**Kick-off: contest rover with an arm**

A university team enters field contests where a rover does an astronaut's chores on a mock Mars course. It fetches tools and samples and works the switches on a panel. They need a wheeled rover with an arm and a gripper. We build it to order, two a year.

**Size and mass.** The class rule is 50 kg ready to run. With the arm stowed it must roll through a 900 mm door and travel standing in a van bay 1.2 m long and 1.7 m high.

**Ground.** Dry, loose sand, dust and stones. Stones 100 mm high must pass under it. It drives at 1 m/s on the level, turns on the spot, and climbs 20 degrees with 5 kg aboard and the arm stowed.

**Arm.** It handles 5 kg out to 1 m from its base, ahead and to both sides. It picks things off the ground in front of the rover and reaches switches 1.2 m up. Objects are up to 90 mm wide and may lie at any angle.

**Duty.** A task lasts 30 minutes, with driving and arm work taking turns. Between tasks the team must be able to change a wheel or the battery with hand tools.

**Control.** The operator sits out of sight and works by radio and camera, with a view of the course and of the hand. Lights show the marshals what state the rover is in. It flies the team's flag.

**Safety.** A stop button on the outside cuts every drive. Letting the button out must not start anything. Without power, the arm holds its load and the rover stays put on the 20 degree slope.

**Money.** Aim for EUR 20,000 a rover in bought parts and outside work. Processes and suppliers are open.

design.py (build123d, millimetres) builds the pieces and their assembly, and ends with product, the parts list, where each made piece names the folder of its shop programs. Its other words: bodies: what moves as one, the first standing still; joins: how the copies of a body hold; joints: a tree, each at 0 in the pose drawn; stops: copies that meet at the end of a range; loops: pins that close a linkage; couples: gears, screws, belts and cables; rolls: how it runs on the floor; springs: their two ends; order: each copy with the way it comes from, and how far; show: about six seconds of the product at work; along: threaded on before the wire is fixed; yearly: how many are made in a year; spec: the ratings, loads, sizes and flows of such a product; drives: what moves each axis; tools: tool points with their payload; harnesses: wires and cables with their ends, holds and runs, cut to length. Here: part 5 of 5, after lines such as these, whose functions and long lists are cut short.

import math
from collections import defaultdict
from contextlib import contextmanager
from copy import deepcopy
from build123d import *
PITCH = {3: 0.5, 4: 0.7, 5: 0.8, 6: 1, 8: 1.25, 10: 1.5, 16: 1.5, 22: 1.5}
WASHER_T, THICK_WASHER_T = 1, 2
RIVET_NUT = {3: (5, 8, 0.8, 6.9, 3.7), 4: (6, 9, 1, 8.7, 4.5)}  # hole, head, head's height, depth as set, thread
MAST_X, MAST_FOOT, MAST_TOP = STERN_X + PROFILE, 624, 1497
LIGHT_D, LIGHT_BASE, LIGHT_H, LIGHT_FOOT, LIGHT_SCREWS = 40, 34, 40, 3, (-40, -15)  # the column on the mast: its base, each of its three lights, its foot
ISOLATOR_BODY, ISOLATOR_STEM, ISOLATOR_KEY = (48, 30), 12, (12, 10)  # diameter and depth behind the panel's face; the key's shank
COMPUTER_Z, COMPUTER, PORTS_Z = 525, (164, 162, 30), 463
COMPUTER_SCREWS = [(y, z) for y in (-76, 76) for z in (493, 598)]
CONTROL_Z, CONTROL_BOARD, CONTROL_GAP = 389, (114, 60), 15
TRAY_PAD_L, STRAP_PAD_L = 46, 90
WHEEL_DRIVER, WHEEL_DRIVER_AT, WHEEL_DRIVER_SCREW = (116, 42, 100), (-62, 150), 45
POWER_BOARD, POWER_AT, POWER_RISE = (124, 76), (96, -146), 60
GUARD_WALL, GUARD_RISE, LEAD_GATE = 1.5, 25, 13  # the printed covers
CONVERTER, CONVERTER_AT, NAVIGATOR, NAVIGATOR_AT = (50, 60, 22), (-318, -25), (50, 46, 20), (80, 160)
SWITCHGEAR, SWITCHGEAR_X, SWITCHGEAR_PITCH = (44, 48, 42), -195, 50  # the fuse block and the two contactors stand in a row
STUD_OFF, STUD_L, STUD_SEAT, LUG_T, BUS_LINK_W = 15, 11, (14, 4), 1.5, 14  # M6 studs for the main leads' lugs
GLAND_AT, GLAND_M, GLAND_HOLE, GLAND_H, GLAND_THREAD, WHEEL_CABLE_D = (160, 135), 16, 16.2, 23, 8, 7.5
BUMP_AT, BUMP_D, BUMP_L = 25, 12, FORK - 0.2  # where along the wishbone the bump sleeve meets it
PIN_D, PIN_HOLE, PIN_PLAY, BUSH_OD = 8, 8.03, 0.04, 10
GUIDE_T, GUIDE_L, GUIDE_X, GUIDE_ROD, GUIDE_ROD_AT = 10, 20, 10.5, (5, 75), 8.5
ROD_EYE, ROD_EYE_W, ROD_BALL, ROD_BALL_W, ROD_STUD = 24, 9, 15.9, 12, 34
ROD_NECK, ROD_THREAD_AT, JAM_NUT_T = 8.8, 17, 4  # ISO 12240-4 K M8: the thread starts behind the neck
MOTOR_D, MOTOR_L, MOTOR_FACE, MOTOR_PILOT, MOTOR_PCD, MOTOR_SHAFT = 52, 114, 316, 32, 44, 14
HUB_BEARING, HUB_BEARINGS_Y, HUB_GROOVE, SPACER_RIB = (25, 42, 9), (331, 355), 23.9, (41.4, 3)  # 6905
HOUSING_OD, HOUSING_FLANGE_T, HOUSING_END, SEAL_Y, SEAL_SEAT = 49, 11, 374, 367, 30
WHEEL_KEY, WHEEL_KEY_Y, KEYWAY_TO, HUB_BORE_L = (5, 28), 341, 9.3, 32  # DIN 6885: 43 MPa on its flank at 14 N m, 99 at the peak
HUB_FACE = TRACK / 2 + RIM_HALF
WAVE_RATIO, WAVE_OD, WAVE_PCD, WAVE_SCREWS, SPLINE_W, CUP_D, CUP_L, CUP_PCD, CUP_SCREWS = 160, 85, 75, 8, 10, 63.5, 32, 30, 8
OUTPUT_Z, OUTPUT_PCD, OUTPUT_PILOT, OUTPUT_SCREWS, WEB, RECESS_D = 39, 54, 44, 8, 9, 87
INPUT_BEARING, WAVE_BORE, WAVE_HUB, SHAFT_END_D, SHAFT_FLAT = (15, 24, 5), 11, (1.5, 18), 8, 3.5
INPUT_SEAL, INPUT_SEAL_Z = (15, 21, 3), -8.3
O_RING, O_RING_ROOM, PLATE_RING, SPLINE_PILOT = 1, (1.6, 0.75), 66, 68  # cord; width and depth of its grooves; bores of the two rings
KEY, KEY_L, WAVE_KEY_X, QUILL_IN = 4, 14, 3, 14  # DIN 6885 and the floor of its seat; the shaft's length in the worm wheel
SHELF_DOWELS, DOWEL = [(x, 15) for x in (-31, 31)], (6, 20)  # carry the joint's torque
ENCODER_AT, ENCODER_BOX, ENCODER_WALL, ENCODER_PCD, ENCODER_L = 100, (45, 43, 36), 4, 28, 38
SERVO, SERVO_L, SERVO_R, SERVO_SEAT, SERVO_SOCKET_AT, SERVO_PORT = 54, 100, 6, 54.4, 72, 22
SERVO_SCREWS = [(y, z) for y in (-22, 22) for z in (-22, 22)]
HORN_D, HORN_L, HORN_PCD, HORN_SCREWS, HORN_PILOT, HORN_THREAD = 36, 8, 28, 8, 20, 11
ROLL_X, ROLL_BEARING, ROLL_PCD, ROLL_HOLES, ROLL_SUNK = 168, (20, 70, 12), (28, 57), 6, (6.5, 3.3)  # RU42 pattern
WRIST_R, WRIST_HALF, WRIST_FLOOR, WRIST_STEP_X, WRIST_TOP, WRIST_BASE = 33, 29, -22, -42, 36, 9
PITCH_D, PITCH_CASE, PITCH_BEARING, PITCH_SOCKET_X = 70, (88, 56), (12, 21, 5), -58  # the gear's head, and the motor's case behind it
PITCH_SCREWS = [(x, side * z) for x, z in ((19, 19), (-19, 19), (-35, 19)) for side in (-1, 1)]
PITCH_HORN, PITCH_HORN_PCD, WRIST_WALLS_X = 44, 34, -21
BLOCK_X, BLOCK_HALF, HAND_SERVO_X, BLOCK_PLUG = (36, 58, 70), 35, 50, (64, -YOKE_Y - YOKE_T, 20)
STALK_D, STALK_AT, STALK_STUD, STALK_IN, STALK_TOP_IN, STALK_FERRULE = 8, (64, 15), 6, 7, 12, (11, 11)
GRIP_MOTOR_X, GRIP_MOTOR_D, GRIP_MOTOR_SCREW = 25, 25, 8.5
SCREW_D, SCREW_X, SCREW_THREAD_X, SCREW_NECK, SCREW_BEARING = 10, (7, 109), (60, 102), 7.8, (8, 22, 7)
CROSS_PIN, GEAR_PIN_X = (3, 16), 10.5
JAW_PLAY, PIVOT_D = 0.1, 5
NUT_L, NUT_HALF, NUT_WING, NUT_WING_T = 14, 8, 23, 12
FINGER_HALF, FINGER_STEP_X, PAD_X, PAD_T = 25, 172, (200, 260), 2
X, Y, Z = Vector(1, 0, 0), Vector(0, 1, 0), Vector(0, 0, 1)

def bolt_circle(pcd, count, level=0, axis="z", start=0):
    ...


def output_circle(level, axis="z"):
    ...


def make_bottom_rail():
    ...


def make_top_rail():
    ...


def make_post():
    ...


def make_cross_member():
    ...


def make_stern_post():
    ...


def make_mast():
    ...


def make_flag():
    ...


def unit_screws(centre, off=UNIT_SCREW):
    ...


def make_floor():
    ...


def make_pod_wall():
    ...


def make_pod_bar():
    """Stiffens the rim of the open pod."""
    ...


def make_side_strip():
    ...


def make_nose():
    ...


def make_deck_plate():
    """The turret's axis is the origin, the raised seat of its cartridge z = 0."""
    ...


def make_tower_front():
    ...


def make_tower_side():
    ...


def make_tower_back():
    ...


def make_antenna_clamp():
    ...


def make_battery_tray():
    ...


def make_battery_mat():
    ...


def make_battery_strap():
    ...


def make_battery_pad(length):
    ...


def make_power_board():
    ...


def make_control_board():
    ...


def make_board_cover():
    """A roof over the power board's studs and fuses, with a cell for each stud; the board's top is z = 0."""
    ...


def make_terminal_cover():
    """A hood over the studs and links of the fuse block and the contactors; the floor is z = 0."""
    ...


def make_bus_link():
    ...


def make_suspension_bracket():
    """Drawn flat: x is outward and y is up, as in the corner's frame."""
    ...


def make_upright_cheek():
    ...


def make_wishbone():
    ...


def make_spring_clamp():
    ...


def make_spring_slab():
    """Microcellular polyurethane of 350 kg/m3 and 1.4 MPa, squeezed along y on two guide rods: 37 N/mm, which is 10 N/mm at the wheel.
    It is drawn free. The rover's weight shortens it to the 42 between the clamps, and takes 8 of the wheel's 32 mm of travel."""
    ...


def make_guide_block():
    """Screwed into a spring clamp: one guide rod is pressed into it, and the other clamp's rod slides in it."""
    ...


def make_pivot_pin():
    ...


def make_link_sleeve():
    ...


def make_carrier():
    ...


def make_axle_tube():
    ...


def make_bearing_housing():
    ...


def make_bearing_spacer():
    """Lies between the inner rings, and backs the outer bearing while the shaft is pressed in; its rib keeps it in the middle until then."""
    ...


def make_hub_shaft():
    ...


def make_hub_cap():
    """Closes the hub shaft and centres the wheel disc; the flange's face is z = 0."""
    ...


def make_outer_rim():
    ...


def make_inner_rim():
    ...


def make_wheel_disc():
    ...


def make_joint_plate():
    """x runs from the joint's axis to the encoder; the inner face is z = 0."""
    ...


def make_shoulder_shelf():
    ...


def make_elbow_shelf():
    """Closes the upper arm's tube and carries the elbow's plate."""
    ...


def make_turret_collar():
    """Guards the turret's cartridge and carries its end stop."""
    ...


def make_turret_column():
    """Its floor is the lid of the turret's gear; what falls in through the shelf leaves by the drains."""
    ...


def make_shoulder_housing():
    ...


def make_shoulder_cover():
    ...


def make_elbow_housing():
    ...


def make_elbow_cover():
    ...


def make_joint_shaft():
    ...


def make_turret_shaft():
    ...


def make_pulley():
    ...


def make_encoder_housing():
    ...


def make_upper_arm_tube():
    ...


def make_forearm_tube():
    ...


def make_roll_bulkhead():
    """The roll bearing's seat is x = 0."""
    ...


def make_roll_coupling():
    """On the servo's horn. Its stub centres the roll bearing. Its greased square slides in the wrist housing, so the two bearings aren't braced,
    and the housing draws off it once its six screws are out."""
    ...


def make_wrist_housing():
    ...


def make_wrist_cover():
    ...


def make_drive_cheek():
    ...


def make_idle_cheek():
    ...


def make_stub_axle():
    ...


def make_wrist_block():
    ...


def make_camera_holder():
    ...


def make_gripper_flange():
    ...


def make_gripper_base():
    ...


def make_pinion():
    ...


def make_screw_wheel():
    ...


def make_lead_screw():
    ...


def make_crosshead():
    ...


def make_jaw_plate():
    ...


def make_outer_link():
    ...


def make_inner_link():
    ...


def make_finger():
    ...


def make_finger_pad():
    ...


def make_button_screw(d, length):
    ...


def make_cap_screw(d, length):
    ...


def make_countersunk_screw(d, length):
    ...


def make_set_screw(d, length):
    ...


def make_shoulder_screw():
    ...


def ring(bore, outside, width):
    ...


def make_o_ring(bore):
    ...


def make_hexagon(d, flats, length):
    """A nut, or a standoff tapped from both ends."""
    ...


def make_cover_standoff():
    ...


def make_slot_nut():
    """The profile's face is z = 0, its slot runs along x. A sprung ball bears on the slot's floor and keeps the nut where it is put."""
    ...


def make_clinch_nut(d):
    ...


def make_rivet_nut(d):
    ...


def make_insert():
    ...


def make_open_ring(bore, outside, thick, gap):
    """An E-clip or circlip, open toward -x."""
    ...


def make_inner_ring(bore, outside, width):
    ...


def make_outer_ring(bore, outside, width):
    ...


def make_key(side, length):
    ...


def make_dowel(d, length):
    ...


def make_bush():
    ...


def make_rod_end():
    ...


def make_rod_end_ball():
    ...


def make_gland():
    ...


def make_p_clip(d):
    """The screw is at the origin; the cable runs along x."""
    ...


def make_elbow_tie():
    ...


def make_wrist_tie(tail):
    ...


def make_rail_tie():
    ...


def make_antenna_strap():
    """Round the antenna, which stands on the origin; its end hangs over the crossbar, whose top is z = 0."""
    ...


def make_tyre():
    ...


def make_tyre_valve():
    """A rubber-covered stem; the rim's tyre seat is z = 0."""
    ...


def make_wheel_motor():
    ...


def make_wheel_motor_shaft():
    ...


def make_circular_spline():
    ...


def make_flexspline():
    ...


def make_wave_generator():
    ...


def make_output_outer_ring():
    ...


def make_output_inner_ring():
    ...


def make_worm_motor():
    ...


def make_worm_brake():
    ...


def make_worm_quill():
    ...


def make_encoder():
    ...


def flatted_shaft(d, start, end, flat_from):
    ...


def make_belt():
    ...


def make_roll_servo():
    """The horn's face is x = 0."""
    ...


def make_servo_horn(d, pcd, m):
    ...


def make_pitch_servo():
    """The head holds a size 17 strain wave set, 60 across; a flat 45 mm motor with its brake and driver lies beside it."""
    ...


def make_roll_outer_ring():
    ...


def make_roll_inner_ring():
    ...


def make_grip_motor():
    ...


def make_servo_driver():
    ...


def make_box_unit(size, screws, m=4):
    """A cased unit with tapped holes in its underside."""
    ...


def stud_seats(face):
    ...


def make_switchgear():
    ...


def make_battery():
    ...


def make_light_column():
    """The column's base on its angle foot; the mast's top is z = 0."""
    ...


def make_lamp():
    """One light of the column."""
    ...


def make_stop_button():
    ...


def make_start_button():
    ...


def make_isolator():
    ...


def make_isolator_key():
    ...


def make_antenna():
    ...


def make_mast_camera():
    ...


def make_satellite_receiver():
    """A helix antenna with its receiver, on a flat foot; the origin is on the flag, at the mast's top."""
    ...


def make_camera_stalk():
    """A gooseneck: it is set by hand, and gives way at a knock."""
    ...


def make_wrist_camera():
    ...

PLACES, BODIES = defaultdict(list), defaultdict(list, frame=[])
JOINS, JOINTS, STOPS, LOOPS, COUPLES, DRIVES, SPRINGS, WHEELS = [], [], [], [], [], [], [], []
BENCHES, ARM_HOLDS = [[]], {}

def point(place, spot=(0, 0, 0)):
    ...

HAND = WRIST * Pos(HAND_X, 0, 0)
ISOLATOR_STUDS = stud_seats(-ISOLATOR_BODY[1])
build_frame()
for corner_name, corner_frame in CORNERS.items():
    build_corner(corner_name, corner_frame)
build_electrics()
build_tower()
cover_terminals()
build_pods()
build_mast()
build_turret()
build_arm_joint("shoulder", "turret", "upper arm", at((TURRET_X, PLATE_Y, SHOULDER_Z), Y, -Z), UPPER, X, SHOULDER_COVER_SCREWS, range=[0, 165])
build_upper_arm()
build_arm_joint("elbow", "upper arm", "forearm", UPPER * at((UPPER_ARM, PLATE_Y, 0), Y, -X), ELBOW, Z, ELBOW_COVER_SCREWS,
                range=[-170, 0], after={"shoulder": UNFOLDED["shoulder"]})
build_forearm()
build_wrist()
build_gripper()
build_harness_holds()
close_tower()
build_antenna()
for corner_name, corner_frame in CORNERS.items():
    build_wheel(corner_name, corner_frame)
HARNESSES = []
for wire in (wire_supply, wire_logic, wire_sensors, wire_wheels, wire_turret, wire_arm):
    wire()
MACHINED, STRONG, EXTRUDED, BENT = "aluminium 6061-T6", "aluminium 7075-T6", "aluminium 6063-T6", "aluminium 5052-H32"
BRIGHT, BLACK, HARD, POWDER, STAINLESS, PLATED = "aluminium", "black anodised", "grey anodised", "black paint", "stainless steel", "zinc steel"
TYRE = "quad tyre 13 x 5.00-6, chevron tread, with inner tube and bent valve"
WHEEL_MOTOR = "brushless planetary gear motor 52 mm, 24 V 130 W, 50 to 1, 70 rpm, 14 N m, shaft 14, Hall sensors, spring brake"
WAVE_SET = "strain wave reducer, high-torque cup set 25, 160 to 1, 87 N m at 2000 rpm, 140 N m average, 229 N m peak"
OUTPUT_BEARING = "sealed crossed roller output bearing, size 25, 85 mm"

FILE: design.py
WORM_MOTOR = ("worm gear motor 24 V 60 W, 30 to 1, 200 rpm, 1.3 N m, D bore 8, spring brake 0.1 N m on the motor's shaft, "
              "absolute multi-turn encoder on the worm wheel, RS-485")
ENCODER = "absolute multi-turn encoder 36 mm, RS-485, 5 V"
ROLL_SERVO = "servo actuator 54 x 54 x 108, 24 V 100 W, cycloidal 500 to 1, 25 N m, crossed rollers for 25 N m of tilt, brake, absolute encoder, CAN"
PITCH_SERVO = ("flat servo actuator 123 x 70 x 52, 24 V 70 W, motor beside a size 17 gear, 360 to 1, 33 N m, 54 N m peak, 86 N m in a shock, "
               "crossed rollers, brake, absolute encoder, CAN, two through ports")
ROLL_RING = "bolted crossed roller bearing RU42, 20 x 70 x 12"
HUB_RING = "ball bearing 6905 2RS, 25 x 42 x 9"
INPUT_RING = "ball bearing 6802 2RS, 15 x 24 x 5"
MAIN_SWITCH = "battery isolator switch 48 V 100 A, M22 stem, two M6 studs, with key"
GRIP_MOTOR = "gear motor 25 mm, 24 V 8 W, 210 rpm, 0.25 N m, encoder"
LIGHT_COLUMN = "LED signal column 40 mm, amber, blue and red, 24 V 2 W each, a pair of leads for each light, with angle foot"
ROD_END = "rod end M8, male, bore 8, stud cut to 34 from the eye"
UNIT_FEET, COMPUTER_FEET = unit_screws((0, 0)), [(y, COMPUTER_Z - z) for y, z in COMPUTER_SCREWS]
WHEEL_DRIVER_FEET = [(s * WHEEL_DRIVER_SCREW, 0) for s in (-1, 1)]


def threads(points, normal, d, depth, male=False):
    return [{"male": male, "d": d, "pitch": PITCH[d], "from": list(p), "to": list(Vector(p) - normal * depth)} for p in points]


def feet(points, d=4):
    return threads([(x, y, 0) for x, y in points], -Z, d, 8)


def made(name, material, finish, **more):
    return {name: {"folder": name.lower().replace(" ", "_"), "material": material, "finish": finish, **more}}


def bought(name, material, finish, grams, **more):
    return {"bought": name, "material": material, "finish": finish, "grams": grams, **more}


def copies(name, shape):
    return [place * shape for place in PLACES[name]]


PANEL_THREAD = threads([(0, 0, 0)], Z, 22, 12, True)
SWITCHGEAR_THREADS = feet(UNIT_FEET) + threads(stud_seats(SWITCHGEAR[2]), -Z, 6, STUD_L, True)

if __name__ == "__main__":
    assembly = Compound(children=[
        *copies("Bottom rail", make_bottom_rail()),  # Bottom rail
        *copies("Top rail", make_top_rail()),  # Top rail
        *copies("Post", make_post()),  # Post
        *copies("Cross member", make_cross_member()),  # Cross member
        *copies("Stern post", make_stern_post()),  # Stern post
        *copies("Mast", make_mast()),  # Mast
        *copies("Upper arm tube", make_upper_arm_tube()),  # Upper arm tube
        *copies("Forearm tube", make_forearm_tube()),  # Forearm tube
        *copies("Pod bar", make_pod_bar()),  # Pod bar
        *copies("Floor", make_floor()),  # Floor
        *copies("Pod wall", make_pod_wall()),  # Pod wall
        *copies("Side strip", make_side_strip()),  # Side strip
        *copies("Nose", make_nose()),  # Nose
        *copies("Tower front", make_tower_front()),  # Tower front
        *copies("Tower back", make_tower_back()),  # Tower back
        *copies("Tower side", make_tower_side()),  # Tower side
        *copies("Flag", make_flag()),  # Flag
        *copies("Battery tray", make_battery_tray()),  # Battery tray
        *copies("Battery strap", make_battery_strap()),  # Battery strap
        *copies("Shoulder cover", make_shoulder_cover()),  # Shoulder cover
        *copies("Elbow cover", make_elbow_cover()),  # Elbow cover
        *copies("Wrist cover", make_wrist_cover()),  # Wrist cover
        *copies("Deck plate", make_deck_plate()),  # Deck plate
        *copies("Suspension bracket", make_suspension_bracket()),  # Suspension bracket
        *copies("Upright cheek", make_upright_cheek()),  # Upright cheek
        *copies("Spring clamp", make_spring_clamp()),  # Spring clamp
        *copies("Link sleeve", make_link_sleeve()),  # Link sleeve
        *copies("Carrier", make_carrier()),  # Carrier
        *copies("Axle tube", make_axle_tube()),  # Axle tube
        *copies("Bearing housing", make_bearing_housing()),  # Bearing housing
        *copies("Bearing spacer", make_bearing_spacer()),  # Bearing spacer
        *copies("Outer rim", make_outer_rim()),  # Outer rim
        *copies("Inner rim", make_inner_rim()),  # Inner rim
        *copies("Wheel disc", make_wheel_disc()),  # Wheel disc
        *copies("Hub cap", make_hub_cap()),  # Hub cap
        *copies("Joint plate", make_joint_plate()),  # Joint plate
        *copies("Shoulder shelf", make_shoulder_shelf()),  # Shoulder shelf
        *copies("Elbow shelf", make_elbow_shelf()),  # Elbow shelf
        *copies("Pulley", make_pulley()),  # Pulley
        *copies("Turret collar", make_turret_collar()),  # Turret collar
        *copies("Roll coupling", make_roll_coupling()),  # Roll coupling
        *copies("Wishbone", make_wishbone()),  # Wishbone
        *copies("Turret column", make_turret_column()),  # Turret column
        *copies("Shoulder housing", make_shoulder_housing()),  # Shoulder housing
        *copies("Elbow housing", make_elbow_housing()),  # Elbow housing
        *copies("Roll bulkhead", make_roll_bulkhead()),  # Roll bulkhead
        *copies("Wrist housing", make_wrist_housing()),  # Wrist housing
        *copies("Drive cheek", make_drive_cheek()),  # Drive cheek
        *copies("Idle cheek", make_idle_cheek()),  # Idle cheek
        *copies("Gripper flange", make_gripper_flange()),  # Gripper flange
        *copies("Gripper base", make_gripper_base()),  # Gripper base
        *copies("Jaw plate", make_jaw_plate()),  # Jaw plate
        *copies("Outer link", make_outer_link()),  # Outer link
        *copies("Inner link", make_inner_link()),  # Inner link
        *copies("Wrist block", make_wrist_block()),  # Wrist block
        *copies("Battery pad", make_battery_pad(TRAY_PAD_L)),  # Battery pad
        *copies("Strap pad", make_battery_pad(STRAP_PAD_L)),  # Strap pad
        *copies("Hub shaft", make_hub_shaft()),  # Hub shaft
        *copies("Pivot pin", make_pivot_pin()),  # Pivot pin
        *copies("Joint shaft", make_joint_shaft()),  # Joint shaft
        *copies("Turret shaft", make_turret_shaft()),  # Turret shaft
        *copies("Stub axle", make_stub_axle()),  # Stub axle
        *copies("Lead screw", make_lead_screw()),  # Lead screw
        *copies("Crosshead", make_crosshead()),  # Crosshead
        *copies("Pinion", make_pinion()),  # Pinion
        *copies("Screw wheel", make_screw_wheel()),  # Screw wheel
        *copies("Spring slab", make_spring_slab()),  # Spring slab
        *copies("Guide block", make_guide_block()),  # Guide block
        *copies("Battery mat", make_battery_mat()),  # Battery mat
        *copies("Finger pad", make_finger_pad()),  # Finger pad
        *copies("Antenna clamp", make_antenna_clamp()),  # Antenna clamp
        *copies("Encoder housing", make_encoder_housing()),  # Encoder housing
        *copies("Finger", make_finger()),  # Finger
        *copies("Camera holder", make_camera_holder()),  # Camera holder
        *copies("Board cover", make_board_cover()),  # Board cover
        *copies("Terminal cover", make_terminal_cover()),  # Terminal cover
        *copies("Bus link", make_bus_link()),  # Bus link
        *copies("Power board", make_power_board()),  # Power board
        *copies("Control board", make_control_board()),  # Control board
        *copies("Tyre", make_tyre()),  # Tyre
        *copies("Wheel motor", make_wheel_motor()),  # Wheel motor
        *copies("Wheel motor shaft", make_wheel_motor_shaft()),  # Wheel motor shaft
        *copies("Circular spline", make_circular_spline()),  # Circular spline
        *copies("Flexspline", make_flexspline()),  # Flexspline
        *copies("Wave generator", make_wave_generator()),  # Wave generator
        *copies("Output bearing outer", make_output_outer_ring()),  # Output bearing outer
        *copies("Output bearing inner", make_output_inner_ring()),  # Output bearing inner
        *copies("Worm motor", make_worm_motor()),  # Worm motor
        *copies("Worm motor quill", make_worm_quill()),  # Worm motor quill
        *copies("Worm motor brake", make_worm_brake()),  # Worm motor brake
        *copies("Encoder", make_encoder()),  # Encoder
        *copies("Encoder shaft", flatted_shaft(SHAFT_END_D, -5.9, 33, 12)),  # Encoder shaft
        *copies("Belt", make_belt()),  # Belt
        *copies("Roll servo", make_roll_servo()),  # Roll servo
        *copies("Roll servo horn", make_servo_horn(HORN_D, HORN_PCD, 3)),  # Roll servo horn
        *copies("Pitch servo", make_pitch_servo()),  # Pitch servo
        *copies("Pitch servo horn", make_servo_horn(PITCH_HORN, PITCH_HORN_PCD, 4)),  # Pitch servo horn
        *copies("Roll bearing outer", make_roll_outer_ring()),  # Roll bearing outer
        *copies("Roll bearing inner", make_roll_inner_ring()),  # Roll bearing inner
        *copies("Grip motor", make_grip_motor()),  # Grip motor
        *copies("Grip motor shaft", flatted_shaft(4, -4.9, 17, 3)),  # Grip motor shaft
        *copies("Servo driver", make_servo_driver()),  # Servo driver
        *copies("Wheel driver", make_box_unit(WHEEL_DRIVER, WHEEL_DRIVER_FEET)),  # Wheel driver
        *copies("Contactor", make_switchgear()),  # Contactor
        *copies("Fuse block", make_switchgear()),  # Fuse block
        *copies("Converter", make_box_unit(CONVERTER, UNIT_FEET)),  # Converter
        *copies("Navigation unit", make_box_unit(NAVIGATOR, UNIT_FEET)),  # Navigation unit
        *copies("Satellite receiver", make_satellite_receiver()),  # Satellite receiver
        *copies("Computer", make_box_unit(COMPUTER, COMPUTER_FEET, 5)),  # Computer
        *copies("Battery", make_battery()),  # Battery
        *copies("Light column", make_light_column()),  # Light column
        *copies("Amber lamp", make_lamp()),  # Amber lamp
        *copies("Blue lamp", make_lamp()),  # Blue lamp
        *copies("Red lamp", make_lamp()),  # Red lamp
        *copies("Stop button", make_stop_button()),  # Stop button
        *copies("Start button", make_start_button()),  # Start button
        *copies("Isolator", make_isolator()),  # Isolator
        *copies("Isolator key", make_isolator_key()),  # Isolator key
        *copies("Panel nut", make_hexagon(22, 27, 5)),  # Panel nut
        *copies("Antenna", make_antenna()),  # Antenna
        *copies("Mast camera", make_mast_camera()),  # Mast camera
        *copies("Wrist camera", make_wrist_camera()),  # Wrist camera
        *copies("Rod end", make_rod_end()),  # Rod end
        *copies("Rod end ball", make_rod_end_ball()),  # Rod end ball
        *copies("Bush", make_bush()),  # Bush
        *copies("Guide rod", make_dowel(*GUIDE_ROD)),  # Guide rod
        *copies("Bump sleeve", ring(PIN_D, BUMP_D, BUMP_L)),  # Bump sleeve
        *copies("Slot nut", make_slot_nut()),  # Slot nut
        *copies("Key", make_key(KEY, KEY_L)),  # Key
        *copies("Wheel key", make_key(*WHEEL_KEY)),  # Wheel key
        *copies("Circlip 42", make_open_ring(38, 44.5, 1.75, 8)),  # Circlip 42
        *copies("Circlip 25", make_open_ring(HUB_GROOVE, 29.5, 1.2, 3)),  # Circlip 25
        *copies("Shaft seal", ring(SEAL_SEAT, HUB_BEARING[1], 7)),  # Shaft seal
        *copies("Input seal", ring(*INPUT_SEAL)),  # Input seal
        *copies("Plate O-ring", make_o_ring(PLATE_RING)),  # Plate O-ring
        *copies("Spline O-ring", make_o_ring(SPLINE_PILOT)),  # Spline O-ring
        *copies("Shoulder screw", make_shoulder_screw()),  # Shoulder screw
        *copies("Cable gland", make_gland()),  # Cable gland
        *copies("Gland nut", make_hexagon(GLAND_M, 22, 5)),  # Gland nut
        *copies("Long standoff", make_hexagon(3, 5.5, POWER_RISE)),  # Long standoff
        *copies("Short standoff", make_hexagon(3, 5.5, CONTROL_GAP)),  # Short standoff
        *copies("Cover standoff", make_cover_standoff()),  # Cover standoff
        *copies("Hub bearing outer", make_outer_ring(*HUB_BEARING)),  # Hub bearing outer
        *copies("Hub bearing inner", make_inner_ring(*HUB_BEARING)),  # Hub bearing inner
        *copies("Input bearing outer", make_outer_ring(*INPUT_BEARING)),  # Input bearing outer
        *copies("Input bearing inner", make_inner_ring(*INPUT_BEARING)),  # Input bearing inner
        *copies("Pitch bearing outer", make_outer_ring(*PITCH_BEARING)),  # Pitch bearing outer
        *copies("Pitch bearing inner", make_inner_ring(*PITCH_BEARING)),  # Pitch bearing inner
        *copies("Screw bearing outer", make_outer_ring(*SCREW_BEARING)),  # Screw bearing outer
        *copies("Screw bearing inner", make_inner_ring(*SCREW_BEARING)),  # Screw bearing inner
        *copies("Clinch nut M4", make_clinch_nut(4)),  # Clinch nut M4
        *copies("Clinch nut M3", make_clinch_nut(3)),  # Clinch nut M3
        *copies("E clip 6", make_open_ring(6, 12, 0.7, 5.3)),  # E clip 6
        *copies("E clip 9", make_open_ring(9, 18.5, 1.1, 7.6)),  # E clip 9
        *copies("Thin nut M8", make_hexagon(8, 13, JAM_NUT_T)),  # Thin nut M8
        *copies("Lock nut M4", make_hexagon(4, 7, 5)),  # Lock nut M4
        *copies("Lock nut M6", make_hexagon(6, 10, 7)),  # Lock nut M6
        *copies("Nut M3", make_hexagon(3, 5.5, 2.4)),  # Nut M3
        *copies("Insert M4", make_insert()),  # Insert M4
        *copies("Cross pin", make_dowel(*CROSS_PIN)),  # Cross pin
        *copies("Crank pin", ring(0, PIVOT_D, 30)),  # Crank pin
        *copies("Dowel", make_dowel(*DOWEL)),  # Dowel
        *copies("P clip 12", make_p_clip(12)),  # P clip 12
        *copies("P clip 10", make_p_clip(10)),  # P clip 10
        *copies("P clip 8", make_p_clip(8)),  # P clip 8
        *copies("P clip 6", make_p_clip(6)),  # P clip 6
        *copies("Elbow tie", make_elbow_tie()),  # Elbow tie
        *copies("Rear wrist tie", make_wrist_tie((55, 195))),  # Rear wrist tie
        *copies("Front wrist tie", make_wrist_tie((125, 267))),  # Front wrist tie
        *copies("Rail tie", make_rail_tie()),  # Rail tie
        *copies("Antenna strap", make_antenna_strap()),  # Antenna strap
        *copies("Camera stalk", make_camera_stalk()),  # Camera stalk
        *copies("Rivet nut M3", make_rivet_nut(3)),  # Rivet nut M3
        *copies("Rivet nut M4", make_rivet_nut(4)),  # Rivet nut M4
        *copies("Thick washer M5", ring(5.3, 15, THICK_WASHER_T)),  # Thick washer M5
        *copies("Washer M5", ring(5.3, 10, WASHER_T)),  # Washer M5
        *copies("Washer M4", ring(4.3, 9, 0.8)),  # Washer M4
        *copies("Tyre valve", make_tyre_valve()),  # Tyre valve
        *copies("Button screw M3x10", make_button_screw(3, 10)),  # Button screw M3x10
        *copies("Button screw M3x30", make_button_screw(3, 30)),  # Button screw M3x30
        *copies("Button screw M3x6", make_button_screw(3, 6)),  # Button screw M3x6
        *copies("Button screw M3x8", make_button_screw(3, 8)),  # Button screw M3x8
        *copies("Button screw M4x12", make_button_screw(4, 12)),  # Button screw M4x12
        *copies("Button screw M4x8", make_button_screw(4, 8)),  # Button screw M4x8
        *copies("Button screw M5x10", make_button_screw(5, 10)),  # Button screw M5x10
        *copies("Button screw M5x12", make_button_screw(5, 12)),  # Button screw M5x12
        *copies("Button screw M5x35", make_button_screw(5, 35)),  # Button screw M5x35
        *copies("Button screw M5x6", make_button_screw(5, 6)),  # Button screw M5x6
        *copies("Button screw M5x8", make_button_screw(5, 8)),  # Button screw M5x8
        *copies("Button screw M6x25", make_button_screw(6, 25)),  # Button screw M6x25
        *copies("Button screw M8x25", make_button_screw(8, 25)),  # Button screw M8x25
        *copies("Tube screw M4x8", make_button_screw(4, 8)),  # Tube screw M4x8
        *copies("Tube screw M5x8", make_button_screw(5, 8)),  # Tube screw M5x8
        *copies("Cap screw M3x12", make_cap_screw(3, 12)),  # Cap screw M3x12
        *copies("Cap screw M3x14", make_cap_screw(3, 14)),  # Cap screw M3x14
        *copies("Cap screw M3x16", make_cap_screw(3, 16)),  # Cap screw M3x16
        *copies("Cap screw M3x20", make_cap_screw(3, 20)),  # Cap screw M3x20
        *copies("Cap screw M3x25", make_cap_screw(3, 25)),  # Cap screw M3x25
        *copies("Cap screw M4x10", make_cap_screw(4, 10)),  # Cap screw M4x10
        *copies("Cap screw M4x16", make_cap_screw(4, 16)),  # Cap screw M4x16
        *copies("Cap screw M4x25", make_cap_screw(4, 25)),  # Cap screw M4x25
        *copies("Cap screw M4x35", make_cap_screw(4, 35)),  # Cap screw M4x35
        *copies("Cap screw M5x10", make_cap_screw(5, 10)),  # Cap screw M5x10
        *copies("Cap screw M5x16", make_cap_screw(5, 16)),  # Cap screw M5x16
        *copies("Cap screw M5x18", make_cap_screw(5, 18)),  # Cap screw M5x18
        *copies("Cap screw M5x8", make_cap_screw(5, 8)),  # Cap screw M5x8
        *copies("Cap screw M6x10", make_cap_screw(6, 10)),  # Cap screw M6x10
        *copies("Cap screw M6x16", make_cap_screw(6, 16)),  # Cap screw M6x16
        *copies("Countersunk screw M3x6", make_countersunk_screw(3, 6)),  # Countersunk screw M3x6
        *copies("Countersunk screw M3x8", make_countersunk_screw(3, 8)),  # Countersunk screw M3x8
        *copies("Countersunk screw M4x12", make_countersunk_screw(4, 12)),  # Countersunk screw M4x12
        *copies("Countersunk screw M4x16", make_countersunk_screw(4, 16)),  # Countersunk screw M4x16
        *copies("Countersunk screw M4x20", make_countersunk_screw(4, 20)),  # Countersunk screw M4x20
        *copies("Countersunk screw M4x8", make_countersunk_screw(4, 8)),  # Countersunk screw M4x8
        *copies("Countersunk screw M5x40", make_countersunk_screw(5, 40)),  # Countersunk screw M5x40
        *copies("Countersunk screw M6x16", make_countersunk_screw(6, 16)),  # Countersunk screw M6x16
        *copies("Set screw M3x5", make_set_screw(3, 5)),  # Set screw M3x5
        *copies("Set screw M4x8", make_set_screw(4, 8)),  # Set screw M4x8
    ])

product = {
    "name": "Contest Mars rover with a six-axis manipulator",
    "yearly": 2,
    "pieces": {
        **made("Bottom rail", EXTRUDED, BRIGHT),
        **made("Top rail", EXTRUDED, BRIGHT),
        **made("Post", EXTRUDED, BRIGHT),
        **made("Cross member", EXTRUDED, BRIGHT),
        **made("Stern post", EXTRUDED, BRIGHT),
        **made("Mast", EXTRUDED, BRIGHT),
        **made("Upper arm tube", EXTRUDED, BLACK),
        **made("Forearm tube", EXTRUDED, BLACK),
        **made("Pod bar", EXTRUDED, BLACK),
        **made("Floor", BENT, POWDER),
        **made("Pod wall", BENT, POWDER),
        **made("Side strip", BENT, POWDER),
        **made("Nose", BENT, POWDER),
        **made("Tower front", BENT, POWDER),
        **made("Tower back", BENT, POWDER),
        **made("Tower side", BENT, POWDER),
        **made("Flag", "ABS", "#1f2a36 plastic"),
        **made("Battery tray", BENT, BLACK),
        **made("Battery strap", BENT, BLACK),
        **made("Shoulder cover", BENT, BLACK),
        **made("Elbow cover", BENT, BLACK),
        **made("Wrist cover", BENT, BLACK),
        **made("Deck plate", MACHINED, BRIGHT),
        **made("Suspension bracket", MACHINED, BRIGHT),
        **made("Upright cheek", MACHINED, BRIGHT),
        **made("Spring clamp", MACHINED, BRIGHT),
        **made("Link sleeve", MACHINED, BRIGHT),
        **made("Carrier", MACHINED, BRIGHT),
        **made("Axle tube", MACHINED, BLACK),
        **made("Bearing housing", MACHINED, BRIGHT),
        **made("Bearing spacer", MACHINED, BRIGHT),
        **made("Outer rim", MACHINED, BRIGHT),
        **made("Inner rim", MACHINED, BRIGHT),
        **made("Wheel disc", MACHINED, BRIGHT),
        **made("Hub cap", MACHINED, BRIGHT),
        **made("Joint plate", MACHINED, BRIGHT),
        **made("Shoulder shelf", MACHINED, BRIGHT),
        **made("Elbow shelf", MACHINED, BRIGHT),
        **made("Pulley", MACHINED, BRIGHT),
        **made("Turret collar", MACHINED, BRIGHT),
        **made("Roll coupling", STRONG, HARD),
        **made("Wishbone", MACHINED, BLACK),
        **made("Turret column", MACHINED, BLACK),
        **made("Shoulder housing", MACHINED, BLACK),
        **made("Elbow housing", MACHINED, BLACK),
        **made("Roll bulkhead", MACHINED, BLACK),
        **made("Wrist housing", MACHINED, BLACK),
        **made("Drive cheek", MACHINED, BLACK),
        **made("Idle cheek", MACHINED, BLACK),
        **made("Gripper flange", MACHINED, BLACK),
        **made("Gripper base", MACHINED, BLACK),
        **made("Jaw plate", MACHINED, BLACK),
        **made("Outer link", MACHINED, BLACK),
        **made("Inner link", MACHINED, BLACK),
        **made("Wrist block", MACHINED, BLACK, threads=threads([(*STALK_AT, BLOCK_HALF)], Z, STALK_STUD, 7.8)),
        **made("Battery pad", "foam", "black rubber"),
        **made("Strap pad", "foam", "black rubber"),
        **made("Hub shaft", STRONG, HARD),
        **made("Pivot pin", STRONG, HARD),
        **made("Joint shaft", "stainless steel 303", STAINLESS),
        **made("Turret shaft", "stainless steel 303", STAINLESS),
        **made("Stub axle", "stainless steel 303", STAINLESS),
        **made("Lead screw", "stainless steel 303", STAINLESS, threads=threads([(0, 0, SCREW_THREAD_X[1])], Z, SCREW_D, SCREW_THREAD_X[1] - SCREW_THREAD_X[0], True)),
        **made("Crosshead", "phosphor bronze", "bronze", threads=threads([(NUT_L / 2, 0, 0)], X, SCREW_D, NUT_L)),
        **made("Pinion", "stainless steel 303", STAINLESS),
        **made("Screw wheel", "brass C360", "brass"),
        **made("Spring slab", "foam", "white plastic"),
        **made("Guide block", "acetal (POM)", "white plastic"),
        **made("Battery mat", "foam", "black rubber"),
        **made("Finger pad", "rubber EPDM", "black rubber"),
        **made("Antenna clamp", "PA12", "#2a2a2c plastic"),
        **made("Encoder housing", "PA12", "#2a2a2c plastic"),
        **made("Finger", "PA12", "#2a2a2c plastic"),
        **made("Camera holder", "PA12", "white plastic"),
        **made("Board cover", "PA12", "#2a2a2c plastic"),
        **made("Terminal cover", "PA12", "#2a2a2c plastic"),
        **made("Bus link", "copper", "tin"),
        **made("Power board", "FR4", "green plastic"),
        **made("Control board", "FR4", "green plastic"),
        "Tyre": bought(TYRE, "rubber", "#2e2c2b rubber", 1650),
        "Wheel motor": bought(WHEEL_MOTOR, "steel", "black paint", 1050, threads=threads(bolt_circle(MOTOR_PCD, 4, start=45), Z, 5, 11)),
        "Wheel motor shaft": bought(WHEEL_MOTOR, "steel", "steel", 65),
        "Circular spline": bought(WAVE_SET, "cast iron", "steel", 190),
        "Flexspline": bought(WAVE_SET, "alloy steel", "steel", 80),
        "Wave generator": bought(WAVE_SET, "bearing steel", "steel", 150),

        "Output bearing outer": bought(OUTPUT_BEARING, "bearing steel", "steel", 350,
                                       threads=threads(bolt_circle(WAVE_PCD, WAVE_SCREWS, SPLINE_W, start=22.5), -Z, 4, 13)),
        "Output bearing inner": bought(OUTPUT_BEARING, "bearing steel", "steel", 190, threads=threads(bolt_circle(CUP_PCD, CUP_SCREWS, CUP_L), -Z, 6, 9) +
                                       threads(output_circle(OUTPUT_Z), Z, 6, OUTPUT_Z - CUP_L)),
        "Worm motor": bought(WORM_MOTOR, "steel and zinc", "zinc steel", 480),
        "Worm motor quill": bought(WORM_MOTOR, "steel", "steel", 25),
        "Worm motor brake": bought(WORM_MOTOR, "steel", "blackened steel", 60),
        "Encoder": bought(ENCODER, "aluminium", "black paint", 75, threads=threads(bolt_circle(ENCODER_PCD, 3), Z, 3, 6)),
        "Encoder shaft": bought(ENCODER, "stainless steel", "steel", 15),
        "Belt": bought("round drive belt 3 mm, endless, 250 long", "rubber", "black rubber", 2),
        "Roll servo": bought(ROLL_SERVO, "aluminium", "#26262a paint", 750, threads=threads([(-HORN_L, *p) for p in SERVO_SCREWS], X, 4, 10) +
                             threads([(-HORN_L - SERVO_L, *p) for p in SERVO_SCREWS], -X, 4, 10)),
        "Roll servo horn": bought(ROLL_SERVO, "steel", "steel", 50, threads=threads(bolt_circle(HORN_PCD, HORN_SCREWS), Z, 3, HORN_THREAD)),
        "Pitch servo": bought(PITCH_SERVO, "aluminium", "#26262a paint", 740, threads=threads([(x, WRIST_FLOOR, z) for x, z in PITCH_SCREWS], -Y, 4, 7)),
        "Pitch servo horn": bought(PITCH_SERVO, "steel", "steel", 70, threads=threads(bolt_circle(PITCH_HORN_PCD, HORN_SCREWS), Z, 4, HORN_THREAD)),
        "Roll bearing outer": bought(ROLL_RING, "bearing steel", "blackened steel", 205),
        "Roll bearing inner": bought(ROLL_RING, "bearing steel", "steel", 85, threads=threads(bolt_circle(ROLL_PCD[0], ROLL_HOLES), -Z, 3, ROLL_BEARING[2])),
        "Grip motor": bought(GRIP_MOTOR, "steel", "grey steel", 95, threads=threads(bolt_circle(2 * GRIP_MOTOR_SCREW, 2), Z, 3, 6)),
        "Grip motor shaft": bought(GRIP_MOTOR, "steel", "steel", 2),
        "Servo driver": bought("DC servo driver 9-55 V 5 A, CANopen, brake output, input for quadrature or RS-485 encoders", "ABS", "black plastic", 60),
        "Wheel driver": bought("brushless motor driver, two channels, 24 V 2 x 20 A, CAN, safe torque off input that also feeds the brake outputs",
                               "aluminium", "black paint", 420, threads=feet(WHEEL_DRIVER_FEET)),
        "Contactor": bought("DC contactor 80 A, M6 studs, coil 24 V 4 W with suppressor, NC mirror contact", "PA6", "black plastic", 160,
                            threads=SWITCHGEAR_THREADS),
        "Fuse block": bought("fuse block 32 V, two ways, M6 studs, with a bolted fuse 50 A and a blade fuse 5 A", "PA6", "black plastic", 75,
                             threads=SWITCHGEAR_THREADS),
        "Converter": bought("DC/DC converter 24 V to 12 V 60 W", "aluminium", "aluminium", 110, threads=feet(UNIT_FEET)),
        "Navigation unit": bought("inertial navigation unit, USB 5 V 1 W", "aluminium", "black paint", 60, threads=feet(UNIT_FEET)),
        "Satellite receiver": bought("satellite receiver with helix antenna and foot, USB 5 V 1 W", "ABS", "black plastic", 45),
        "Computer": bought("fanless computer 12 V 25 W with CAN, USB and PoE port", "aluminium", "black paint", 480, threads=feet(COMPUTER_FEET, 5)),
        "Battery": bought("lithium battery pack 7S 25.9 V 20 Ah, with 60 A fuse, 100 A protection board and thermistor", "PVC", "#1478d8 plastic", 3200),
        "Light column": bought(LIGHT_COLUMN, "ABS", "black plastic", 60),
        "Amber lamp": bought(LIGHT_COLUMN, "PC", "#f0a010 plastic", 30),
        "Blue lamp": bought(LIGHT_COLUMN, "PC", "#1550c0 plastic", 30),
        "Red lamp": bought(LIGHT_COLUMN, "PC", "#d02020 plastic", 30),
        "Stop button": bought("emergency stop button 22 mm, 40 mm head, twist release, 2 NC, 24 V 3 A", "PA6", "red plastic", 55, threads=PANEL_THREAD),
        "Start button": bought("push button 22 mm, flush, momentary, 1 NO, 24 V 3 A", "PA6", "green plastic", 25, threads=PANEL_THREAD),
        "Isolator": bought(MAIN_SWITCH, "PA6", "black plastic", 95,
                           threads=threads([(0, 0, 0)], -Z, 22, ISOLATOR_STEM, True) + threads(ISOLATOR_STUDS, Z, 6, STUD_L, True)),
        "Isolator key": bought(MAIN_SWITCH, "PA6", "red plastic", 8),
        "Panel nut": bought("panel nut M22 x 1.5", "PA6", "black plastic", 2, threads=threads([(0, 0, 5)], Z, 22, 5)),
        "Antenna": bought("omnidirectional antenna 2.4 GHz 13 dBi with radio, PoE 8 W", "PVC", "#e4e6e3 plastic", 1100),
        "Mast camera": bought("bullet camera with foot, USB 5 V 1 W", "ABS", "white plastic", 90),
        "Wrist camera": bought("miniature camera 22 mm, USB 5 V 1 W", "aluminium", "black paint", 20),
        "Rod end": bought(ROD_END, "steel", "blackened steel", 26, threads=threads([(ROD_STUD, 0, 0)], X, 8, ROD_STUD - ROD_THREAD_AT, True)),
        "Rod end ball": bought(ROD_END, "bearing steel", "chrome", 10),
        "Bush": bought("flanged plain bush 8 x 10 x 10, flange 15, plastic", "PA6", "dark grey plastic", 0.55),
        "Guide rod": bought("ground shaft 5 h6 x 75, ends chamfered", "stainless steel", STAINLESS, 11.5),
        "Bump sleeve": bought("polyurethane tube 12 x 8, 95 Shore A, cut to 67.8", "TPU", "black rubber", 5),
        "Slot nut": bought("T-slot nut for profile, slot 6, M5, with sprung ball", "mild steel", "zinc steel", 3, threads=threads([(0, 0, -0.4)], Z, 5, 4.6)),
        "Key": bought("parallel key DIN 6885 A 4 x 4 x 14", "steel C45", "steel", 1.6),
        "Wheel key": bought("parallel key DIN 6885 A 5 x 5 x 28", "steel C45", "steel", 5.3),
        "Circlip 42": bought("internal circlip DIN 472 42 x 1.75", "spring steel", "blackened steel", 5),
        "Circlip 25": bought("external circlip DIN 471 25 x 1.2", "spring steel", "blackened steel", 1.9),
        "Shaft seal": bought("shaft seal 30 x 42 x 7", "rubber NBR", "black rubber", 10),
        "Input seal": bought("shaft seal 15 x 21 x 3, with dust lip", "rubber NBR", "black rubber", 1),
        "Plate O-ring": bought("O-ring 66 x 1, NBR 70", "rubber NBR", "black rubber", 0.2),
        "Spline O-ring": bought("O-ring 68 x 1, NBR 70", "rubber NBR", "black rubber", 0.2),
        "Shoulder screw": bought("shoulder screw 5 x 5, M4", "stainless steel", "stainless steel", 2.3, threads=threads([(0, 0, -5)], Z, 4, 4.5, True)),
        "Cable gland": bought("cable gland M16 x 1.5, for 5 to 10 mm", "PA6", "black plastic", 7, threads=threads([(0, 0, 0)], Z, GLAND_M, GLAND_THREAD, True)),
        "Gland nut": bought("gland lock nut M16 x 1.5", "PA6", "black plastic", 1.3, threads=threads([(0, 0, 5)], Z, GLAND_M, 5)),
        "Long standoff": bought("aluminium hexagon standoff M3 x 60", "aluminium", BRIGHT, 3.6, threads=threads([(0, 0, 0)], -Z, 3, POWER_RISE)),
        "Short standoff": bought("hexagon standoff M3 x 15", "brass", "nickel", 2.5, threads=threads([(0, 0, 0)], -Z, 3, CONTROL_GAP)),
        "Cover standoff": bought("aluminium hexagon standoff M3 x 25, male and female", "aluminium", BRIGHT, 1.8,
                                 threads=threads([(0, 0, 0)], Z, 3, 6, True) + threads([(0, 0, GUARD_RISE)], Z, 3, 8)),
        "Hub bearing outer": bought(HUB_RING, "bearing steel", "steel", 28),
        "Hub bearing inner": bought(HUB_RING, "bearing steel", "steel", 14),
        "Input bearing outer": bought(INPUT_RING, "bearing steel", "steel", 4.7),
        "Input bearing inner": bought(INPUT_RING, "bearing steel", "steel", 2.7),
        "Pitch bearing outer": {"bought": "BEARING 6801"},
        "Pitch bearing inner": {"bought": "BEARING 6801"},
        "Screw bearing outer": {"bought": "BEARING 608"},
        "Screw bearing inner": {"bought": "BEARING 608"},
        "Clinch nut M4": {"bought": "CLINCH M4"},
        "Clinch nut M3": {"bought": "CLINCH M3"},
        "E clip 6": {"bought": "DIN6799 6"},
        "E clip 9": {"bought": "DIN6799 9"},
        "Thin nut M8": {"bought": "ISO4035 M8"},
        "Lock nut M4": {"bought": "ISO10511 M4"},
        "Lock nut M6": {"bought": "ISO7040 M6"},
        "Nut M3": {"bought": "ISO4032 M3"},
        "Insert M4": {"bought": "INSERT M4x8"},
        "Cross pin": {"bought": "ISO2338 3x16"},
        "Crank pin": {"bought": "ISO2338 5x30"},
        "Dowel": {"bought": "ISO2338 6x20"},
        "P clip 12": bought("nylon P-clip 12 mm, 10 wide, black", "PA6", "black plastic", 0.95),
        "P clip 10": bought("nylon P-clip 10 mm, 10 wide, black", "PA6", "black plastic", 0.85),
        "P clip 8": bought("nylon P-clip 8 mm, 10 wide, black", "PA6", "black plastic", 0.75),
        "P clip 6": bought("nylon P-clip 6 mm, 10 wide, black", "PA6", "black plastic", 0.6),
        "Elbow tie": bought("nylon cable tie 4.8 wide, 500 long", "PA6", "white plastic", 2.5),
        "Rear wrist tie": bought("nylon cable tie 4.8 wide, 500 long", "PA6", "white plastic", 2.5),
        "Front wrist tie": bought("nylon cable tie 4.8 wide, 500 long", "PA6", "white plastic", 2.5),
        "Rail tie": bought("nylon cable tie 4.8 wide, 160 long", "PA6", "black plastic", 0.9),
        "Antenna strap": bought("hook-and-loop strap 16 wide, 400 long", "fabric", "black rubber", 5),
        "Camera stalk": bought("gooseneck 8 mm, 150 over its two M6 studs, holds 0.3 N m", "steel", "grey steel", 42,
                               threads=threads([(0, 0, 0)], -Z, STALK_STUD, STALK_IN, True)),
        "Rivet nut M3": bought("blind rivet nut M3, flat head, steel, as set in 1.5 mm", "mild steel", "zinc steel", 0.9,
                               threads=threads([(0, 0, -RIVET_NUT[3][3])], -Z, 3, RIVET_NUT[3][4])),
        "Rivet nut M4": bought("blind rivet nut M4, flat head, steel, as set in 1.5 mm", "mild steel", "zinc steel", 1.4,
                               threads=threads([(0, 0, -RIVET_NUT[4][3])], -Z, 4, RIVET_NUT[4][4])),
        "Thick washer M5": bought("thick washer DIN 7349, 5.3 x 15 x 2", "mild steel", "zinc steel", 2.4),
        "Washer M5": {"bought": "ISO7089 M5"},
        "Washer M4": {"bought": "ISO7089 M4"},
        "Tyre valve": bought(TYRE, "rubber", "black rubber", 3),
        "Button screw M3x10": {"bought": "ISO7380 M3x10", "finish": PLATED},
        "Button screw M3x30": {"bought": "ISO7380 M3x30", "finish": PLATED},
        "Button screw M3x6": {"bought": "ISO7380 M3x6", "finish": PLATED},
        "Button screw M3x8": {"bought": "ISO7380 M3x8", "finish": PLATED},
        "Button screw M4x12": {"bought": "ISO7380 M4x12", "finish": PLATED},
        "Button screw M4x8": {"bought": "ISO7380 M4x8", "finish": PLATED},
        "Button screw M5x10": {"bought": "ISO7380 M5x10", "finish": PLATED},
        "Button screw M5x12": {"bought": "ISO7380 M5x12", "finish": PLATED},
        "Button screw M5x35": {"bought": "ISO7380 M5x35", "finish": PLATED},
        "Button screw M5x6": {"bought": "ISO7380 M5x6", "finish": PLATED},
        "Button screw M5x8": {"bought": "ISO7380 M5x8", "finish": PLATED},
        "Button screw M6x25": {"bought": "ISO7380 M6x25", "finish": PLATED},
        "Button screw M8x25": {"bought": "ISO7380 M8x25", "finish": PLATED},
        "Tube screw M4x8": {"bought": "ISO7380 M4x8", "finish": "blackened steel"},
        "Tube screw M5x8": {"bought": "ISO7380 M5x8", "finish": "blackened steel"},
        "Cap screw M3x12": {"bought": "ISO4762 M3x12", "finish": PLATED},
        "Cap screw M3x14": {"bought": "ISO4762 M3x14", "finish": PLATED},
        "Cap screw M3x16": {"bought": "ISO4762 M3x16", "finish": PLATED},
        "Cap screw M3x20": {"bought": "ISO4762 M3x20", "finish": PLATED},
        "Cap screw M3x25": {"bought": "ISO4762 M3x25", "finish": PLATED},
        "Cap screw M4x10": {"bought": "ISO4762 M4x10", "finish": PLATED},
        "Cap screw M4x16": {"bought": "ISO4762 M4x16", "finish": PLATED},
        "Cap screw M4x25": {"bought": "ISO4762 M4x25", "finish": PLATED},
        "Cap screw M4x35": {"bought": "ISO4762 M4x35", "finish": PLATED},
        "Cap screw M5x10": {"bought": "ISO4762 M5x10", "finish": PLATED},
        "Cap screw M5x16": {"bought": "ISO4762 M5x16", "finish": PLATED},
        "Cap screw M5x18": {"bought": "ISO4762 M5x18", "finish": PLATED},
        "Cap screw M5x8": {"bought": "ISO4762 M5x8", "finish": PLATED},
        "Cap screw M6x10": {"bought": "ISO4762 M6x10", "finish": PLATED},
        "Cap screw M6x16": {"bought": "ISO4762 M6x16", "finish": PLATED},
        "Countersunk screw M3x6": {"bought": "ISO10642 M3x6", "finish": PLATED},
        "Countersunk screw M3x8": {"bought": "ISO10642 M3x8", "finish": PLATED},
        "Countersunk screw M4x12": {"bought": "ISO10642 M4x12", "finish": PLATED},
        "Countersunk screw M4x16": {"bought": "ISO10642 M4x16", "finish": PLATED},
        "Countersunk screw M4x20": {"bought": "ISO10642 M4x20", "finish": PLATED},
        "Countersunk screw M4x8": {"bought": "ISO10642 M4x8", "finish": PLATED},
        "Countersunk screw M5x40": {"bought": "ISO10642 M5x40", "finish": PLATED},
        "Countersunk screw M6x16": {"bought": "ISO10642 M6x16", "finish": PLATED},
        "Set screw M3x5": {"bought": "ISO4026 M3x5", "finish": PLATED},
        "Set screw M4x8": {"bought": "ISO4026 M4x8", "finish": PLATED},
    },
    "bodies": dict(BODIES),
    "joins": JOINS,
    "joints": JOINTS,
    "stops": STOPS,
    "loops": LOOPS,
    "couples": COUPLES,
    "springs": SPRINGS,
    "drives": DRIVES,
    # Load chart. 130 N m of forward moment at the shoulder would tip the rover over its front axle, so the controller allows 85 N m of it,
    # by the shoulder driver's current limit, and less on a downhill: a stuck sample stalls the arm. Ahead, that is 5 kg to 0.85 m from the turret,
    # 3 kg to 1.05 m and 2 kg at the full 1.18 m, each 11 degrees or more from tipping. To the side it takes 5 kg at full reach, with 16 degrees.
    "tools": [{"on": "Gripper base-1", "at": point(HAND, (sum(PAD_X) / 2, 0, 0)), "payload_kg": 5}],
    "rolls": {"along": [1, 0, 0], "wheels": WHEELS},
    "harnesses": HARNESSES,
    "order": BENCHES[0],
    "show": [
        {"move": {"roll": 350, "shoulder": 60, "elbow": -50}, "seconds": 1.5},
        {"move": {"turret": -25, "shoulder": 135, "elbow": -95, "wrist pitch": 25, "wrist roll": 90, "grip": 23}, "seconds": 1.5},
        {"move": {"grip": 6}, "seconds": 0.9},
        {"move": {"turret": 40, "shoulder": 85, "elbow": -100, "forearm roll": 60, "wrist pitch": 45, "wrist roll": -60}, "seconds": 1.5},
        {"move": {"turret": 0, "shoulder": 30, "elbow": -30, "forearm roll": 0, "wrist pitch": 0, "wrist roll": 0, "roll": 0}, "seconds": 1.4},
    ],
    "spec": {"grams": 49700, "volts": 25.9, "size": [None, 2 * (HUB_FACE + 17), MAST_TOP + LIGHT_BASE + 3 * LIGHT_H]},  # an estimate, with 1 kg of wiring and board parts; the class allows 50 kg
}
